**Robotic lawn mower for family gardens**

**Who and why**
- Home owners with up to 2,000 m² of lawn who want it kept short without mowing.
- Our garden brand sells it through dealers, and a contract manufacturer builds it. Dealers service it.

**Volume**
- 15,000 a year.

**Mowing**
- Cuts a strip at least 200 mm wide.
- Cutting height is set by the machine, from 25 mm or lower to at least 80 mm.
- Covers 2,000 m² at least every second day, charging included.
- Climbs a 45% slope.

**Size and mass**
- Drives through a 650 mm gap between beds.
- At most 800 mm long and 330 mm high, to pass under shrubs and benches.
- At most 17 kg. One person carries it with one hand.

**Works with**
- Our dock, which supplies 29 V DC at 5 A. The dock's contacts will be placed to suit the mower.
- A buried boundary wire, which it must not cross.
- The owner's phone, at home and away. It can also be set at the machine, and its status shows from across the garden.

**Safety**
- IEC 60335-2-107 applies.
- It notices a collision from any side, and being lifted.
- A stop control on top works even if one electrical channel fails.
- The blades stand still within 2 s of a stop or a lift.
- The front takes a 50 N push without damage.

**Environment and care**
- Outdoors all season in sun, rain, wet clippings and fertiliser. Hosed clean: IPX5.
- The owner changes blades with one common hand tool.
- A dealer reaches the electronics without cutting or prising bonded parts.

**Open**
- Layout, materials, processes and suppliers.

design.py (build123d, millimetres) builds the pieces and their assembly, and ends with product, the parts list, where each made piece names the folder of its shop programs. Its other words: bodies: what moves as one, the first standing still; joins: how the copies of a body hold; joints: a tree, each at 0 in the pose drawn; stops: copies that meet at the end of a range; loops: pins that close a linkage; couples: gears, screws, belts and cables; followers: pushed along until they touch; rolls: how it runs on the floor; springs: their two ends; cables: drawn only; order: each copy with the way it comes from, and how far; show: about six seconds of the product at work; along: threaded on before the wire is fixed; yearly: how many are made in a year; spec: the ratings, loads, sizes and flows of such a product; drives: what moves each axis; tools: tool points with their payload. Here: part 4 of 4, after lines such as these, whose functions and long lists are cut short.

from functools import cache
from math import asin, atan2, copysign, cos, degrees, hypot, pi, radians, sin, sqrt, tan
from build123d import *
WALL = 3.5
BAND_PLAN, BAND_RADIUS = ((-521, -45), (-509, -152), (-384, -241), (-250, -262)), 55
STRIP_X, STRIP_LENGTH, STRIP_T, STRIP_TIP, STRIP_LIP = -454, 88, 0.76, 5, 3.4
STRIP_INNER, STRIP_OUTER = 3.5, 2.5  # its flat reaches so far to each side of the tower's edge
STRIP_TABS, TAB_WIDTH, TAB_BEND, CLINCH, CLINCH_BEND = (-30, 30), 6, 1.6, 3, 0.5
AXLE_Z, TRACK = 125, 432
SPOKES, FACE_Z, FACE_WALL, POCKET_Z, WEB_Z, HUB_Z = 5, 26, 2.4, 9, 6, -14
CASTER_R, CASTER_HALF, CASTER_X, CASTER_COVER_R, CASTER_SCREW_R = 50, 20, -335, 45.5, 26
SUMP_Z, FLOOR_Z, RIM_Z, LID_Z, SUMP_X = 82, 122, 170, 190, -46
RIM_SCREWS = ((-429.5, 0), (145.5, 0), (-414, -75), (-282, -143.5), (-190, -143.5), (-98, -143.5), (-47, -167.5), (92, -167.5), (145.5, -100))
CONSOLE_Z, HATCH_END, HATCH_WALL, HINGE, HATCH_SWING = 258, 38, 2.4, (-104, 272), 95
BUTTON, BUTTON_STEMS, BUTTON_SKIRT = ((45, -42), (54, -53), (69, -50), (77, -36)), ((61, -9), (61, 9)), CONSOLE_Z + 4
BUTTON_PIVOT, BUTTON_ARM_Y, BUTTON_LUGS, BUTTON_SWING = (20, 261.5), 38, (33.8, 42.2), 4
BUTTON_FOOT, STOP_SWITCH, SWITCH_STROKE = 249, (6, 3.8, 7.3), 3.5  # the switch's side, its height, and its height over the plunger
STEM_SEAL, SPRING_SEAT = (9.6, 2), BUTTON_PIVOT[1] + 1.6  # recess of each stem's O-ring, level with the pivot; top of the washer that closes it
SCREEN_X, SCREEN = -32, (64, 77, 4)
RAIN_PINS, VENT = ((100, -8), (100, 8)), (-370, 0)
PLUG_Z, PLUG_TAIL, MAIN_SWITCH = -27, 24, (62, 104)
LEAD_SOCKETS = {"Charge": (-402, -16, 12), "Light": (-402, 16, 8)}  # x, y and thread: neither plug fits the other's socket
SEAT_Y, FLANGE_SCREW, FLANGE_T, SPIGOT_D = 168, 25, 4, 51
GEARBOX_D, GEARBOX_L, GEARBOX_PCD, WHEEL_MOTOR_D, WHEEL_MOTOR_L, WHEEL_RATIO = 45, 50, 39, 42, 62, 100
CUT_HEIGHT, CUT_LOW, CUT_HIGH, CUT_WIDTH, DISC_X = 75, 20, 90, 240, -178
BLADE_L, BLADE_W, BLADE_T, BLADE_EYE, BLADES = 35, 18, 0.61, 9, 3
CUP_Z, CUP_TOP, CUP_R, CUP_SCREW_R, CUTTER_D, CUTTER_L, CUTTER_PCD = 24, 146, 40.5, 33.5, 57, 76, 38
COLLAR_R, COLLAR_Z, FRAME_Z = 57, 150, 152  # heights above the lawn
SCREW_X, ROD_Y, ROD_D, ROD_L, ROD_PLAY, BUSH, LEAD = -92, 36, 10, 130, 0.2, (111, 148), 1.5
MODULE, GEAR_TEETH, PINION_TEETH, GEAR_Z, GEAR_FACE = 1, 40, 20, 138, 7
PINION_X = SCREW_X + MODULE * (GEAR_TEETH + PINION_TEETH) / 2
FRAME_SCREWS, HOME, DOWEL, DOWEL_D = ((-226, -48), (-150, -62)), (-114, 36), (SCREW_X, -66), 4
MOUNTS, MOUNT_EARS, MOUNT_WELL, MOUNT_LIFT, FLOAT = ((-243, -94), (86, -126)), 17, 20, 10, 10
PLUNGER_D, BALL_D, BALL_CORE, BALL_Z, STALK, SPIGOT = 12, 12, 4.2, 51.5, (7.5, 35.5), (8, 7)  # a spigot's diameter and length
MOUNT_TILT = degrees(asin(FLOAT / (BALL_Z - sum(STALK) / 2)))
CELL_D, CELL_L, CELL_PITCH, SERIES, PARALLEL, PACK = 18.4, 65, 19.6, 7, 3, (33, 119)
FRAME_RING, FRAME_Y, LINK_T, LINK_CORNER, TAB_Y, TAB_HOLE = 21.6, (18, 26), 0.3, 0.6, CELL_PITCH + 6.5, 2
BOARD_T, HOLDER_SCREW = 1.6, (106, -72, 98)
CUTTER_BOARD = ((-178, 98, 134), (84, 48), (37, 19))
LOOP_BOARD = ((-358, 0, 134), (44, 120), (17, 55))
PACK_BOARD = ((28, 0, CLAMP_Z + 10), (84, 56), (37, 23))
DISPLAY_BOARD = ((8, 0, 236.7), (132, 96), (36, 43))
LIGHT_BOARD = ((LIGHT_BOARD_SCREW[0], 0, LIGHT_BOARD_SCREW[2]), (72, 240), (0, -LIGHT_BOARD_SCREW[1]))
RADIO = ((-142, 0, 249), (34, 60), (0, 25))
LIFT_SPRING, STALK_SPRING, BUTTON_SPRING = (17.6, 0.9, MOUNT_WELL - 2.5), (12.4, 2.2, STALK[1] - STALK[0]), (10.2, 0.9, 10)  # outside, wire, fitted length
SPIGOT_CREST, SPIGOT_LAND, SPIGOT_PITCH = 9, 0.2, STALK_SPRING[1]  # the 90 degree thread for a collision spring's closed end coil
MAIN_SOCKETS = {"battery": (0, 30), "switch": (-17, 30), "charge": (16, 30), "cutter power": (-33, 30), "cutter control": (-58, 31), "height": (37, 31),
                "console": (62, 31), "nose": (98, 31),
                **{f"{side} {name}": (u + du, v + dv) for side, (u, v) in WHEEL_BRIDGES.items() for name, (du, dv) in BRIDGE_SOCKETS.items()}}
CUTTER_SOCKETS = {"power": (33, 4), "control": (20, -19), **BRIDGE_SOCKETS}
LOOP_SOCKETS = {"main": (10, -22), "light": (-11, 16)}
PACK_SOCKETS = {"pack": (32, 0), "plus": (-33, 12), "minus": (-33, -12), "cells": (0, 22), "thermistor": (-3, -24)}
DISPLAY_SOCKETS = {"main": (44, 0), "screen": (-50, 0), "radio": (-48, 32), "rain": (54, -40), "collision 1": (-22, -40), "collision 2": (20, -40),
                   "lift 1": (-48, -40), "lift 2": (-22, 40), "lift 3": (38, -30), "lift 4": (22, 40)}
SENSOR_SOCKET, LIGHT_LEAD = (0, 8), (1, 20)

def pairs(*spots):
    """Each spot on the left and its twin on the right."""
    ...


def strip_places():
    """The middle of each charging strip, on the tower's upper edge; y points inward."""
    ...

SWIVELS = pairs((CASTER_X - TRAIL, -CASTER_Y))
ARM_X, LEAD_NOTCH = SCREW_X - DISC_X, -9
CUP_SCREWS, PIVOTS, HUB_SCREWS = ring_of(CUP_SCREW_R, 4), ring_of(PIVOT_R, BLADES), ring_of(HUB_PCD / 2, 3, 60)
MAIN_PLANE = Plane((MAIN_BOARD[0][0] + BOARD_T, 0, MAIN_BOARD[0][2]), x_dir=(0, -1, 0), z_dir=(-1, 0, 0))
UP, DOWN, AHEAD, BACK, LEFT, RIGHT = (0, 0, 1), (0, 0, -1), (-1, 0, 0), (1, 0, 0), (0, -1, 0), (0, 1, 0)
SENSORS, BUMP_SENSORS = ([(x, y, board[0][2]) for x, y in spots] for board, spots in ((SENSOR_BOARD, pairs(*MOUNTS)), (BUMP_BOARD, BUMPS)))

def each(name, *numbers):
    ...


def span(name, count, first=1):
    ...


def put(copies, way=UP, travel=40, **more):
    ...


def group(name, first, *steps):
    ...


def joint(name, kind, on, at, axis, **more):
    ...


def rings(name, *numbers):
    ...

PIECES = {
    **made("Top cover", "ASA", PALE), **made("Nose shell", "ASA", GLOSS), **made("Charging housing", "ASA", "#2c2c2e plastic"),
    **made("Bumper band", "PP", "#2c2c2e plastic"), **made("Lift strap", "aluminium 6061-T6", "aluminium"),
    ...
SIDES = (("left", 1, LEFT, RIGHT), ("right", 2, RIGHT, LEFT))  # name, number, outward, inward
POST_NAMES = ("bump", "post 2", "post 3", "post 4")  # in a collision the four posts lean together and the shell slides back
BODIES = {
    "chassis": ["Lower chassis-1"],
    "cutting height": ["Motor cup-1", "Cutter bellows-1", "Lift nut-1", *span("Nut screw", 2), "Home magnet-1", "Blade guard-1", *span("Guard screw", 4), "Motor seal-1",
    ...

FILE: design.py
JOINTS = [
    joint("cutting height", "slide", "chassis", (SCREW_X, 0, CUT_HEIGHT + CUP_TOP), UP, range=[CUT_LOW - CUT_HEIGHT, CUT_HIGH - CUT_HEIGHT]),
    joint("lead screw", "hinge", "chassis", (SCREW_X, 0, FRAME_Z), UP),
    joint("height pinion", "hinge", "chassis", (PINION_X, 0, FRAME_Z), UP),
    joint("disc", "hinge", "cutting height", (DISC_X, 0, CUT_HEIGHT + CUP_Z), UP),
    *(joint(f"blade {n}", "hinge", "disc", (DISC_X + x, y, CUT_HEIGHT), UP) for n, (x, y) in enumerate(PIVOTS, 1)),
    # Shut, two magnets hold the hatch; an O-ring squeezed between each outer lug and ear keeps it wherever it is left
    joint("hatch", "hinge", "chassis", (HINGE[0], 0, HINGE[1]), LEFT, range=[0, HATCH_SWING], holds_by=["Friction ring-1", "Hatch-1"]),
    joint("stop button", "hinge", "chassis", (BUTTON_PIVOT[0], 0, BUTTON_PIVOT[1]), RIGHT, range=[0, BUTTON_SWING]),
    *(joint(f"stop switch {n}", "slide", "chassis", (x, y, DISPLAY_BOARD[0][2] + 5), DOWN, range=[0, SWITCH_STROKE]) for n, (x, y) in enumerate(BUTTON_STEMS, 1)),
    joint("shell lift", "slide", "chassis", (*MOUNTS[0], LID_Z), UP, range=[0, MOUNT_LIFT]),
    *(joint(post, "hinge", "shell lift", (x, y, LID_Z + sum(STALK) / 2), RIGHT, range=[-MOUNT_TILT, MOUNT_TILT], flexes=f"Collision spring-{n}")
      for n, (post, (x, y)) in enumerate(zip(POST_NAMES, pairs(*MOUNTS)), 1)),
    joint("shell", "hinge", "bump", (*MOUNTS[0], LID_Z + BALL_Z), RIGHT, range=[-MOUNT_TILT, MOUNT_TILT]),
]
JOINS = [
    ["Vent-1", "Upper chassis-1", "glue"], ["Main switch-1", "Lower chassis-1", "snap"], ["Display window-1", "Upper chassis-1", "glue"],
    ["Touchscreen-1", "Display window-1", "glue"], ["Collision magnet-1", "Nose shell-1", "glue"], ["Thermistor-1", "Cell-9", "glue"],
    ["Catch magnet-1", "Upper chassis-1", "glue"], ["Catch magnet-2", "Hatch-1", "glue"], ["Home magnet-1", "Motor cup-1", "glue"],
    ["Home sensor-1", "Height frame-1", "glue"],
    ["Height pinion-1", "Height motor shaft-1", "press"], ["Screw bearing outer ring-1", "Height frame-1", "press"],
    ["Screw bearing inner ring-1", "Lead screw-1", "press"],
    ["Badge-1", "Top cover-1", "glue"], ["Collision magnet-2", "Top cover-1", "glue"],
    *([f"{a}-{n}", b, how] for n in (1, 2)
      for a, b, how in (("Hinge pin", "Upper chassis-1", "press"), ("Rain electrode", "Upper chassis-1", "glue"), ("Battery pad", "Battery clamp-1", "glue"),
                        ("Button pin", "Upper chassis-1", "press"), ("Guide rod", "Lower chassis-1", "press"))),
    *([copy, "Cutting disc-1", "press"] for copy in span("Blade nut", BLADES)),
    *([copy, "Display board-1", "solder"] for copy in span("Stop switch", 2)),
    *([copy, "Charging housing-1", "stake"] for copy in span("Charging strip", 2)),
    *([cell, frame, "glue"] for cell in span("Cell", SERIES * PARALLEL) for frame in span("Cell frame", 2)),
    *([f"Cell link-{i + 1}", cell, "weld"] for i in range(SERIES - 1) for cell in span("Cell", 2 * PARALLEL, PARALLEL * i + 1)),
    *([f"End link-{n}", cell, "weld"] for n, i in ((1, 0), (2, SERIES - 1)) for cell in span("Cell", PARALLEL, PARALLEL * i + 1)),
    *([f"Plunger magnet-{n}", f"Mount plunger-{n}", "glue"] for n in range(1, 5)),
]
COUPLES = [
    {"follows": "lead screw", "drive": "cutting height", "ratio": -360 / LEAD, "between": ["Lead screw-1", "Lift nut-1"]},
    {"follows": "height pinion", "drive": "lead screw", "ratio": -GEAR_TEETH / PINION_TEETH, "between": ["Height pinion-1", "Height gear-1"]},
]
DRIVEN = [
    {"joint": "disc", "by": ["Cutter motor stator-1", "Cutter motor rotor-1"], "rated": 0.25, "peak": 0.5, "speed": 2400 * 6},
    {"joint": "cutting height", "by": ["Height motor-1", "Height motor shaft-1"], "rated": 120, "peak": 240, "speed": 3},
]
RUNNING_GEAR = []
for (side, n, out, inward), (x, y) in zip(SIDES, SWIVELS):
    a, b = 2 * n - 1, 2 * n  # of parts that each side has twice
    BODIES[f"{side} wheel"] = [*(f"{name}-{n}" for name in ("Wheel shaft", "Gearbox carrier", "Shaft clip", "Drive wheel", "Tread", "Wheel face", "Wheel washer",
                                                            "Wheel nut", "Hub cap")),
                               *each("Shaft bearing inner ring", a, b), *span("Face screw", SPOKES, SPOKES * (n - 1) + 1)]
    BODIES[f"{side} rotor"] = each("Wheel motor rotor", n)
    BODIES[f"{side} swivel"] = [f"Caster stem-{n}", f"Swivel nut-{n}", f"Axle nut-{n}", f"Swivel spacer-{n}", f"Axle spacer-{n}",
                                *(copy for name in ("Swivel bearing inner ring", "Caster bearing inner ring", "Collar") for copy in each(name, a, b))]
    BODIES[f"{side} caster"] = [f"Caster wheel-{n}", f"Caster cover-{n}", *each("Caster bearing outer ring", a, b), *span("Cover screw", 3, 3 * n - 2)]
    JOINTS += [joint(f"{side} wheel", "hinge", "chassis", (0, out[1] * (SEAT_Y + 12), AXLE_Z), LEFT),
               joint(f"{side} rotor", "hinge", "chassis", (0, out[1] * (SEAT_Y - 80), AXLE_Z), LEFT),
               joint(f"{side} swivel", "hinge", "chassis", (x, y, 150), UP), joint(f"{side} caster", "hinge", f"{side} swivel", (CASTER_X, y, CASTER_R), LEFT)]
    COUPLES.append({"follows": f"{side} rotor", "drive": f"{side} wheel", "ratio": WHEEL_RATIO, "between": [f"Wheel motor rotor-{n}", f"Gearbox carrier-{n}"],
                    "unit": True})
    DRIVEN.append({"joint": f"{side} wheel", "by": [f"Wheel motor stator-{n}", f"Wheel motor rotor-{n}"], "rated": 6, "peak": 12, "speed": 210})
    JOINS += [[f"Tread-{n}", f"Drive wheel-{n}", "overmould"], [f"Hub cap-{n}", f"Wheel face-{n}", "snap"], [f"Lip seal-{n}", f"Motor flange-{n}", "press"]]
    for k in (a, b):
        JOINS += [[f"Shaft bearing outer ring-{k}", f"Motor flange-{n}", "press"], [f"Shaft bearing inner ring-{k}", f"Wheel shaft-{n}", "press"],
                  [f"Swivel bearing outer ring-{k}", "Lower chassis-1", "press"], [f"Caster bearing outer ring-{k}", f"Caster wheel-{n}", "press"],
                  [f"Collar-{k}", f"Caster stem-{n}", "crimp"]]
    RUNNING_GEAR += [
        group(f"{side} drive", f"Motor flange-{n}", put(rings("Shaft bearing", b), out), put(f"Lip seal-{n}", out), put(f"Wheel shaft-{n}", out, 60),
              put(rings("Shaft bearing", a), inward), put(f"Shaft clip-{n}", AHEAD, 12, path=[[-9, 0, 0], [0, 20 * inward[1], 0]]),
              put(span("Screw seal", 4, 4 * n - 3), inward),
              put([f"{name}-{n}" for name in ("Wheel motor stator", "Wheel motor rotor", "Gearbox", "Gearbox carrier")], inward),
              put(span("Gearbox screw", 4, 4 * n - 3), out), put(f"Flange seal-{n}", inward, 135)),
        put(f"@{side} drive", out, 130), put(span("Flange screw", 4, 4 * n - 3), out),
        group(f"{side} caster wheel", f"Caster wheel-{n}", put(rings("Caster bearing", a), LEFT), put(f"Axle spacer-{n}", RIGHT), put(rings("Caster bearing", b), RIGHT)),
        group(f"{side} caster", f"Caster stem-{n}", put(f"Collar-{a}", UP, 70), put(f"Collar-{b}", LEFT, 50),
              put(f"@{side} caster wheel", LEFT, 50), put(f"Axle nut-{n}", LEFT), put(f"Caster cover-{n}", LEFT), put(span("Cover screw", 3, 3 * n - 2), LEFT)),
        put(rings("Swivel bearing", a), DOWN), put(f"Swivel spacer-{n}"), put(rings("Swivel bearing", b)), put(f"@{side} caster", DOWN, 70), put(f"Swivel nut-{n}"),
    ]

ORDER = [
    {"put": ["Lower chassis-1"]}, put(["Socket seal-1", "Light socket seal-1"]), put(["Lead socket-1", "Light socket-1"]),
    put(["Socket nut-1", "Light socket nut-1"], DOWN), put("Main switch-1", DOWN),
    put(span("Guide rod", 2)), put("Cutter bellows-1", UP, 100),
    group("height unit", "Height frame-1", put(rings("Screw bearing", 1)), put("Lead screw-1"), put("Height gear-1", DOWN), put("Gear clip-1", AHEAD, 12),
          put("Home sensor-1"),
          put(["Height motor-1", "Height motor shaft-1"]), put(span("Height motor screw", 2), DOWN), put("Height pinion-1", DOWN)),
    put("@height unit", UP, 130), put(span("Frame screw", 4)),
    group("cutter", "Motor cup-1", put("Motor seal-1", UP, 150), put(["Cutter motor stator-1", "Cutter motor rotor-1"], UP, 150),
          put(span("Cutter motor screw", 4), DOWN), put("Home magnet-1", DOWN), put("Hub key-1", BACK, 5), put("Disc hub-1", DOWN), put("Hub washer-1", DOWN),
          put("Hub screw-1", DOWN)),
    # The cup slides down over the standing lead screw; only then is the nut spun on and screwed to the arm
    put("@cutter", UP, 190), put("Lift nut-1", UP, 45), put(span("Nut screw", 2)), put("Guide tower-1", UP, 110), put(span("Tower screw", 4)),
    put("Blade guard-1", DOWN), put(span("Guard screw", 4), DOWN),
    group("blade disc", "Cutting disc-1", put(span("Blade nut", BLADES)), put(span("Blade", BLADES), DOWN), put(span("Blade screw", BLADES), DOWN)),
    put("@blade disc", DOWN), put(span("Disc screw", 3), DOWN),
    *RUNNING_GEAR,
    put(["Cutter board-1", "Loop board-1"]), put(span("Floor board screw", 8)),
    group("controller", "Board holder-1", put("Main board-1", AHEAD), put(span("Main board screw", 4), AHEAD)), put("@controller", UP, 90), put(span("Holder screw", 2)),
    group("battery", "Cell frame-1", put(span("Cell", SERIES * PARALLEL), RIGHT, 30), put("Cell frame-2", RIGHT), put([*each("Cell link", 1, 3, 5), "End link-2"], RIGHT),
          put([*each("Cell link", 2, 4, 6), "End link-1"], LEFT), put("Thermistor-1")),
    put("@battery", UP, 100), group("clamp", "Battery clamp-1", put(span("Battery pad", 2), DOWN)), put("@clamp", UP, 80), put(span("Clamp screw", 4), UP, 70),
    put("Protection board-1"), put(span("Protection board screw", 4)),
    group("lid", "Upper chassis-1", put("Vent-1"), put(span("Rain electrode", 2)), put("Display window-1"), put("Touchscreen-1", DOWN, 100), put("Catch magnet-1"),
          put(span("Stem seal", 2)), put(span("Seal washer", 2)), put(span("Button spring", 2)), put("Stop button-1"), put("Button pin-1", LEFT, 60),
          put("Button pin-2", RIGHT, 60), put(span("Button washer", 2), DOWN, 90), put(span("Button screw", 2), DOWN, 90),
          group("display", "Display board-1", *(put([f"Stop switch-{n}", f"Stop switch plunger-{n}"]) for n in (1, 2))), put("@display", DOWN, 100),
          put(["Radio module-1", *span("Mount sensor board", 4), *span("Collision board", 2)], DOWN, 100), put(span("Lid board screw", 18), DOWN, 100),
          put("Friction ring-1", LEFT, 30), put("Friction ring-2", RIGHT, 30),
          group("hatch", "Hatch-1", put("Catch magnet-2", DOWN)), put("@hatch"), put("Hinge pin-1", LEFT, 60), put("Hinge pin-2", RIGHT, 60),
          *(step for n in range(1, 5) for step in (group(f"plunger {n}", f"Mount plunger-{n}", put(f"Plunger magnet-{n}", DOWN)), put(f"@plunger {n}"))),
          put(span("Lift spring", 4)), put(span("Cap seal", 4)), put(span("Mount cap", 4)), put(span("Mount screw", 8)),
          *(put(f"{name}-{n}", path=[[0, 0, 2 * SPIGOT_PITCH], [0, 0, 40]], lead=SPIGOT_PITCH, at=[x, y, LID_Z])
            for name in ("Collision spring", "Ball post") for n, (x, y) in enumerate(pairs(*MOUNTS), 1)),
          put(span("Mount bellows", 4), UP, 65)),
    put("Chassis seal-1"), put("@lid", UP, 100), put(span("Rim screw", len(pairs(*RIM_SCREWS)))),
    *(step for side, n, out, inward in SIDES for step in (
        group(f"{side} wheel", [f"Drive wheel-{n}"], put(f"Tread-{n}", out, in_place="poured"), put(f"Wheel face-{n}", out),
              put(span("Face screw", SPOKES, SPOKES * (n - 1) + 1), inward)),
        put(f"@{side} wheel", out, 60), put(f"Wheel washer-{n}", out), put(f"Wheel nut-{n}", out), put(f"Hub cap-{n}", out))),
    group("shell", "Top cover-1", put("Badge-1"), put("Console surround-1", DOWN, 120), put(span("Surround screw", 4), DOWN), put("Collision magnet-2", DOWN),
          group("nose", "Nose shell-1", put("Collision magnet-1", DOWN), put("Light board-1"), put(span("Light board screw", 2)), put("Light strip-1"),
                put(span("Light strip screw", 2), DOWN)),
          put(["Left upper trim-1", "Right upper trim-1"], DOWN, 120), put("@nose", DOWN, 120), put(span("Nose screw", 2) + span("Trim screw", 2), DOWN),
          put(span("Mount socket", 4), DOWN), put(span("Ear sleeve", 8), DOWN), put(span("Socket screw", 8), DOWN),
          group("charger", "Charging housing-1", *(put(f"Charging strip-{n}", tuple(Plane(place).z_dir), 15) for n, place in enumerate(strip_places(), 1))),
          put("@charger", (-1, 0, -0.1), 200), put(span("Housing screw", 4), DOWN, 70), put(["Left lower trim-1", "Right lower trim-1"], DOWN, 100),
          put(["Left side panel-1", "Right side panel-1"], DOWN, 200), put(span("Panel screw", 8), DOWN),
          put("Bumper band-1", DOWN, 70), put(span("Band screw", 4), DOWN), put("Rear bumper-1", DOWN, 60), put(span("Bumper screw", 6), DOWN, 180)),
    put("@shell", UP, 250), put(["Lead plug-1", "Light plug-1"], DOWN, 20),
    put("Lift strap-1", DOWN), put(span("Strap screw", 2), DOWN),  # under the handle, so only once the shell is on
]


def lead(d, colour, *corners, bodies=()):
    """A cable along corners, each rounded to four diameters where there is room; bodies: (body, how many corners ride on it), from its start."""
    riders = [body for body, count in bodies for _ in range(count)] + ["chassis"] * len(corners)
    points = [Vector(c) for c in corners]
    ways = [(b - a).normalized() for a, b in zip(points, points[1:])]
    wish = [0, *(4 * d * tan(radians(a.get_angle(b)) / 2) for a, b in zip(ways, ways[1:])), 0]
    share = [min(1, ((b - a).length - 1) / max(p + q, 1)) for a, b, p, q in zip(points, points[1:], wish, wish[1:])]
    through = [(riders[0], points[0], ways[0])]
    for k in range(1, len(ways)):
        cut = wish[k] * min(share[k - 1:k + 1])
        through += [(riders[k], points[k] - ways[k - 1] * cut, ways[k - 1]), (riders[k], points[k] + ways[k] * cut, ways[k])]
    through.append((riders[len(ways)], points[-1], ways[-1]))
    return {"d": d, "finish": colour + " plastic", "through": [[body, [round(v, 1) for v in at], [round(v, 3) for v in way]] for body, at, way in through]}


def plug(board, socket, rise, aside=0, depth=5):
    """The last two corners of a cable that ends in a socket: rise off the board, then in the socket."""
    (x, y, z), (u, v) = board[0], socket
    return [(x + u + aside, y + v, z + BOARD_T / 2 + h) for h in (rise, copysign(depth, rise))]


def main_plug(name, rise=24, aside=0):
    u, v = MAIN_SOCKETS[name]
    return [tuple(MAIN_PLANE.from_local_coords((u + aside, v, h))) for h in (rise, 5)]


def tab(column, side):
    """The solder tab of a cell link."""
    return PACK[0] + (column - (SERIES - 1) / 2) * CELL_PITCH, side * (CELL_L / 2 + LINK_T), PACK[1] + TAB_Y


def sensor_lead(at, rise, name, *corners):
    """From a sensor board under the lid to the display board."""
    return lead(3.5, "grey", *plug((at,), (0, -SENSOR_SOCKET[1]), -rise)[::-1], *corners, *plug(DISPLAY_BOARD, DISPLAY_SOCKETS[name], -26))


def through_floor(name, rise, aside=0):
    """A shell lead's last two corners, into its plug, and the first two of the lead that goes on from the socket inside."""
    (x, y, _), z = LEAD_SOCKETS[name], FLOOR_Z + PLUG_Z
    return [(x - PLUG_TAIL - 24, y + aside, z), (x - PLUG_TAIL, y + aside, z)], [(x, y + aside, FLOOR_Z + 13), (x, y + aside, FLOOR_Z + rise)]


# Rails: pack 7S3P, 25 V, 7.5 Ah, with a thermistor on its cells -> 10 A fuse and MOSFETs in the plus lead, switched by the protection board's own controller
#   -> main switch -> 24 V rail (8 A); charger 29 V 5 A -> charging strips -> M12 plug in the floor -> two diodes -> pack;
#   5 V 3 A (TPS5430) and 3.3 V 0.8 A (AMS1117) on the main board.
# Wheel motors, 1.65 A (3.3 peak, limited at 3.7): a DRV8308 and six MOSFETs each on the main board; a phase lead and a Hall lead each.
#   One more MOSFET each opens the brake, 0.2 A, through the Hall lead.
# Cutter motor, 3.3 A (6.7 peak, limited at 8.3): the same bridge on the cutter board; phase and Hall leads in a loop for the 70 of travel.
#   The controller sets up all three drivers over SPI.
# Height motor, 0.2 A (1 peak, limited at 0.4): DRV8871 on the main board; its lead also brings back the pulses; the home sensor shares its plug.
# Two switches under the stop button pull two lines of the console lead low. Each clears a latch on the main board, and gates then short the windings of
#   the cutter and of both wheels and switch the height driver and the brakes' current off, until the controller arms the latches anew at a restart.
# Four lift sensors and two collision sensors go to the display board, so that the lid hangs on the console lead alone, which has a loop for opening it.
# The loop coils and the tilt sensor go to the controller. Both shell leads unplug under the nose; the light's has an M8 plug.
NOTCH_X, NOTCH_Z = DISC_X + LEAD_NOTCH, CUT_HEIGHT + CUP_TOP - 6
MOTOR_TOP, MOTOR_END = CUT_HEIGHT + CUP_Z + 4 + CUTTER_L, SEAT_Y - GEARBOX_L - WHEEL_MOTOR_L + 5
CABLES = [
    lead(2.4, "red", tab(SERIES - 1, 1), (101, 35, 146), (101, 35, 173), (70, 6, 181), *plug(PACK_BOARD, PACK_SOCKETS["plus"], 19, depth=1)),
    lead(2.4, "black", tab(0, -1), (-11, -36, 145), (-10, -36, 179), *plug(PACK_BOARD, PACK_SOCKETS["minus"], 17, depth=1)),
    *(lead(1.2, "white", tab(i + 0.5, (-1) ** i), (x, (-1) ** i * 38, 145), (x, (-1) ** i * 38, 175), *plug(PACK_BOARD, PACK_SOCKETS["cells"], 13, 2 * i - 5))
      for i, x in enumerate((-12, 4, 23, 43, 62, 69))),
    lead(1.2, "black", (23.2, 1 - CELL_L / 2, 142), (23.2, -39, 142), (23.2, -39, 177), *plug(PACK_BOARD, PACK_SOCKETS["thermistor"], 15)),
    lead(4, "black", *plug(PACK_BOARD, PACK_SOCKETS["pack"], 34)[::-1], *main_plug("battery", 24)),
    *(lead(2.4, "red", (MAIN_SWITCH[0] + 2.3 * k, MAIN_SWITCH[1], SUMP_Z + 24), (MAIN_SWITCH[0] + k, 96, 181), (78 + k, 50, 181), *main_plug("switch", 24 - k, k))
      for k in (-2, 2)),
    *(lead(2, colour, (place * Pos(side * STRIP_TABS[1], STRIP_INNER + 4.5, -WALL - STRIP_T)).position, (-478, side * 20, 204), (-440, side * 5, 206),
           (-440, side * 5, 180), (-456, side - 16, 146), *through_floor("Charge", 38, 1.1 * side)[0], bodies=[("shell", 4)])
      for place, side, colour in zip(strip_places(), (-1, 1), ("red", "black"))),
    *(lead(2, colour, *through_floor("Charge", 38, 1.1 * side)[1], (-320, side - 68, 158), (-280, side - 106, 138), (-70, side - 104, 138), (-35, side - 94, 166),
           (60, side - 70, 168), *main_plug("charge", 28, -2.5 * side)) for side, colour in ((-1, "red"), (1, "black"))),
    lead(3.5, "black", *plug(LIGHT_BOARD, LIGHT_LEAD, 17)[::-1], (-264, 20, 263), (-262, 20, 202), (-412, 18, 200), (-448, 16, 176), (-456, 16, 146),
         *through_floor("Light", 43)[0], bodies=[("shell", 3)]),
    lead(3.5, "black", *through_floor("Light", 43)[1], *plug(LOOP_BOARD, LOOP_SOCKETS["light"], 30)),
    lead(4, "grey", *plug(LOOP_BOARD, LOOP_SOCKETS["main"], 26)[::-1], (-280, -92, 140), (-70, -94, 140), (-35, -84, 158), (35, -84, 158), *main_plug("nose", 50)),
    lead(4.5, "black", *plug(CUTTER_BOARD, CUTTER_SOCKETS["power"], 30)[::-1], (-35, 92, 164), (50, 62, 172), *main_plug("cutter power", 36)),
    lead(3.5, "grey", *plug(CUTTER_BOARD, CUTTER_SOCKETS["control"], 30)[::-1], (-35, 82, 166), (50, 70, 176), *main_plug("cutter control", 30)),
    *(lead(d, colour, (NOTCH_X + k, 8, MOTOR_TOP), (NOTCH_X + k, 8, NOTCH_Z), (NOTCH_X + k, 64 - 2 * k, NOTCH_Z), (DISC_X + 24, 64 - 2 * k, NOTCH_Z),
           (DISC_X + 60, 66 - 2 * k, NOTCH_Z - 4),
           (DISC_X + 60, 74 - 2 * k, 172), (DISC_X + 10, 78 - 2 * k, 172), *plug(CUTTER_BOARD, CUTTER_SOCKETS[name], 37), bodies=[("cutting height", 4)])
      for d, colour, k, name in ((4.5, "black", -2.2, "phases"), (3.5, "grey", 2.2, "halls"))),
    lead(3.5, "grey", (PINION_X, -11, FRAME_Z + 60), (PINION_X, -42, FRAME_Z + 60), (20, -44, 186), *main_plug("height", 32)),
    lead(2, "black", (*HOME, FRAME_Z + WALL - 18), (*HOME, 129), (HOME[0] + 2, 52, 131), (-62, 52, 134), (-62, 52, 186), (20, -34, 188), *main_plug("height", 26, -6)),
    *(lead(d, colour, (x, side * MOTOR_END, AXLE_Z + z), (45, side * (MOTOR_END + 2), AXLE_Z + 2.2 * z), (84, side * (MOTOR_END + 4), AXLE_Z + z + 8),
           *main_plug(f"{name} {what}", 20))
      for name, side in (("left", -1), ("right", 1)) for what, d, colour, x, z in (("phases", 4, "black", 19.5, 5), ("halls", 3.5, "grey", 16, 12))),
    lead(4, "grey", *plug(DISPLAY_BOARD, DISPLAY_SOCKETS["main"], -34)[::-1], (52, 70, 203), (-30, 70, 203), (-30, 26, 203), (30, 26, 203), (30, -16, 203),
         (-30, -16, 203), (-30, -62, 200), (60, -62, 196), *main_plug("console", 40)),
    lead(0.5, "orange", *plug(DISPLAY_BOARD, DISPLAY_SOCKETS["screen"], CONSOLE_Z - SCREEN[2] - DISPLAY_BOARD[0][2] - BOARD_T / 2)),
    lead(1.3, "grey", *plug(DISPLAY_BOARD, DISPLAY_SOCKETS["radio"], -14)[::-1], (-68, 22, 224), (-68, 14, 252), (RADIO[0][0] + 13, 14, 252)),
    *(lead(1.2, "white", *plug(DISPLAY_BOARD, DISPLAY_SOCKETS["rain"], -30, y / 8)[::-1], (x, y, 208), (x, y, 218)) for x, y in RAIN_PINS),
    sensor_lead(SENSORS[0], 16, "lift 1", (-205, -84, 147), (-175, -88, 181), (-60, -88, 181), (-40, -80, 211)),
    sensor_lead(SENSORS[1], 18, "lift 2", (-243, 122, 150), (-205, 120, 181), (-50, 116, 181), (-14, 88, 181), (-14, 84, 211)),
    sensor_lead(SENSORS[2], 22, "lift 3", (56, -130, 141), (50, -104, 178), (46, -82, 184), (46, -76, 211)),
    sensor_lead(SENSORS[3], 22, "lift 4", (52, 120, 141), (34, 114, 178), (30, 86, 184), (30, 82, 211)),
    sensor_lead(BUMP_SENSORS[0], 22, "collision 1", (-262, -52, 158), (-225, -62, 181), (-175, -81, 181), (-40, -81, 181), (-14, -78, 211)),
    sensor_lead(BUMP_SENSORS[1], 22, "collision 2", (28, -102, 160), (28, -84, 184), (28, -78, 211)),
]

product = {
    "name": "Robotic lawn mower",
    "yearly": 15000,
    "pieces": PIECES,
    "bodies": BODIES,
    "joins": JOINS,
    "joints": JOINTS,
    "loops": [{"between": [post, "shell"], "type": "ball", "at": [x, y, LID_Z + BALL_Z], "axis": list(RIGHT)}
              for post, (x, y) in zip(POST_NAMES[1:], pairs(*MOUNTS)[1:])],
    "couples": COUPLES,
    "drives": DRIVEN,
    "followers": [{"joint": f"stop switch {n}", "between": [f"Stop switch plunger-{n}", f"Button screw-{n}"], "toward": -1} for n in (1, 2)],
    "stops": [{"joint": "cutting height", "at": CUT_LOW - CUT_HEIGHT, "between": ["Motor cup-1", "Lower chassis-1"]},
              {"joint": "cutting height", "at": CUT_HIGH - CUT_HEIGHT, "between": ["Motor cup-1", "Guide tower-1"]},
              *({"joint": "hatch", "at": at, "between": ["Hatch-1", "Upper chassis-1"]} for at in (0, HATCH_SWING)),
              {"joint": "stop button", "at": 0, "between": ["Button washer-1", "Upper chassis-1"]},
              {"joint": "stop button", "at": BUTTON_SWING, "between": ["Stop button-1", "Upper chassis-1"]},
              {"joint": "shell lift", "at": 0, "between": ["Mount plunger-1", "Upper chassis-1"]},
              {"joint": "shell lift", "at": MOUNT_LIFT, "between": ["Mount plunger-1", "Mount cap-1"]},
              {"joint": "bump", "at": MOUNT_TILT, "between": ["Nose shell-1", "Upper chassis-1"]},
              {"joint": "bump", "at": -MOUNT_TILT, "between": ["Rear bumper-1", "Upper chassis-1"]}],
    "springs": [*({"copy": f"Lift spring-{n}", "from": ["chassis", [x, y, LID_Z]], "to": ["shell lift", [x, y, LID_Z - LIFT_SPRING[2]]]}
                  for n, (x, y) in enumerate(pairs(*MOUNTS), 1)),
                *({"copy": f"Button spring-{n}", "from": ["chassis", [x, y, SPRING_SEAT]], "to": ["stop button", [x, y, SPRING_SEAT + BUTTON_SPRING[2]]]}
                  for n, (x, y) in enumerate(BUTTON_STEMS, 1)),
                *({"copy": f"Collision spring-{n}", "from": ["shell lift", [x, y, LID_Z + STALK[0]]], "to": [POST_NAMES[n - 1], [x, y, LID_Z + STALK[1]]]}
                  for n, (x, y) in enumerate(pairs(*MOUNTS), 1)),
                {"copy": "Cutter bellows-1", "from": ["chassis", [DISC_X, 0, COLLAR_Z]], "to": ["cutting height", [DISC_X, 0, CUT_HEIGHT + CUP_Z]]},
                *({"copy": f"Mount bellows-{n}", "from": ["chassis", [x, y, LID_Z + 2.5]], "to": [POST_NAMES[n - 1], [x, y, LID_Z + STALK[1]]]}
                  for n, (x, y) in enumerate(pairs(*MOUNTS), 1))],
    "rolls": {"along": list(AHEAD), "wheels": [[f"{side} {what}", f"{name}-{n}"] for side, n, *_ in SIDES
                                               for what, name in (("wheel", "Tread"), ("caster", "Caster wheel"))]},
    "tools": [{"on": "Cutting disc-1", "at": [DISC_X, 0, CUT_HEIGHT], "payload_kg": 0}],
    "cables": CABLES,
    "order": ORDER,
    "show": [{"move": {"hatch": 80}, "seconds": 0.8}, {"move": {"hatch": 0}, "seconds": 0.6}, {"light": True, "seconds": 0.3},
             {"move": {"cutting height": -45, "disc": 720}, "seconds": 1.3}, {"move": {"roll": 500, "disc": 3600}, "seconds": 2.4, "steady": True},
             {"move": {"bump": 15, "disc": 3960}, "seconds": 0.3},
             {"move": {"bump": 0, "roll": 350, "disc": 5040, "left swivel": 180, "right swivel": 180}, "seconds": 1},
             {"move": {"cutting height": 10, "disc": 5400, "stop button": BUTTON_SWING}, "seconds": 0.8}],
    "spec": {"size": [720, 548, 296], "grams": 15200, "volts": 24, "watts": 157, "ip": 5,
             "work": [{"drive": "cutting height", "by": "motor", "out": "cutting height", "travel": CUT_HIGH - CUT_LOW, "newtons": 50, "rated": 120}],
             "loads": [{"on": "Bumper band-1", "newtons": 50, "way": list(BACK), "at": [BAND_PLAN[0][0], 0, 80]}, {"joint": "left wheel", "newton_metres": 6}]},
}
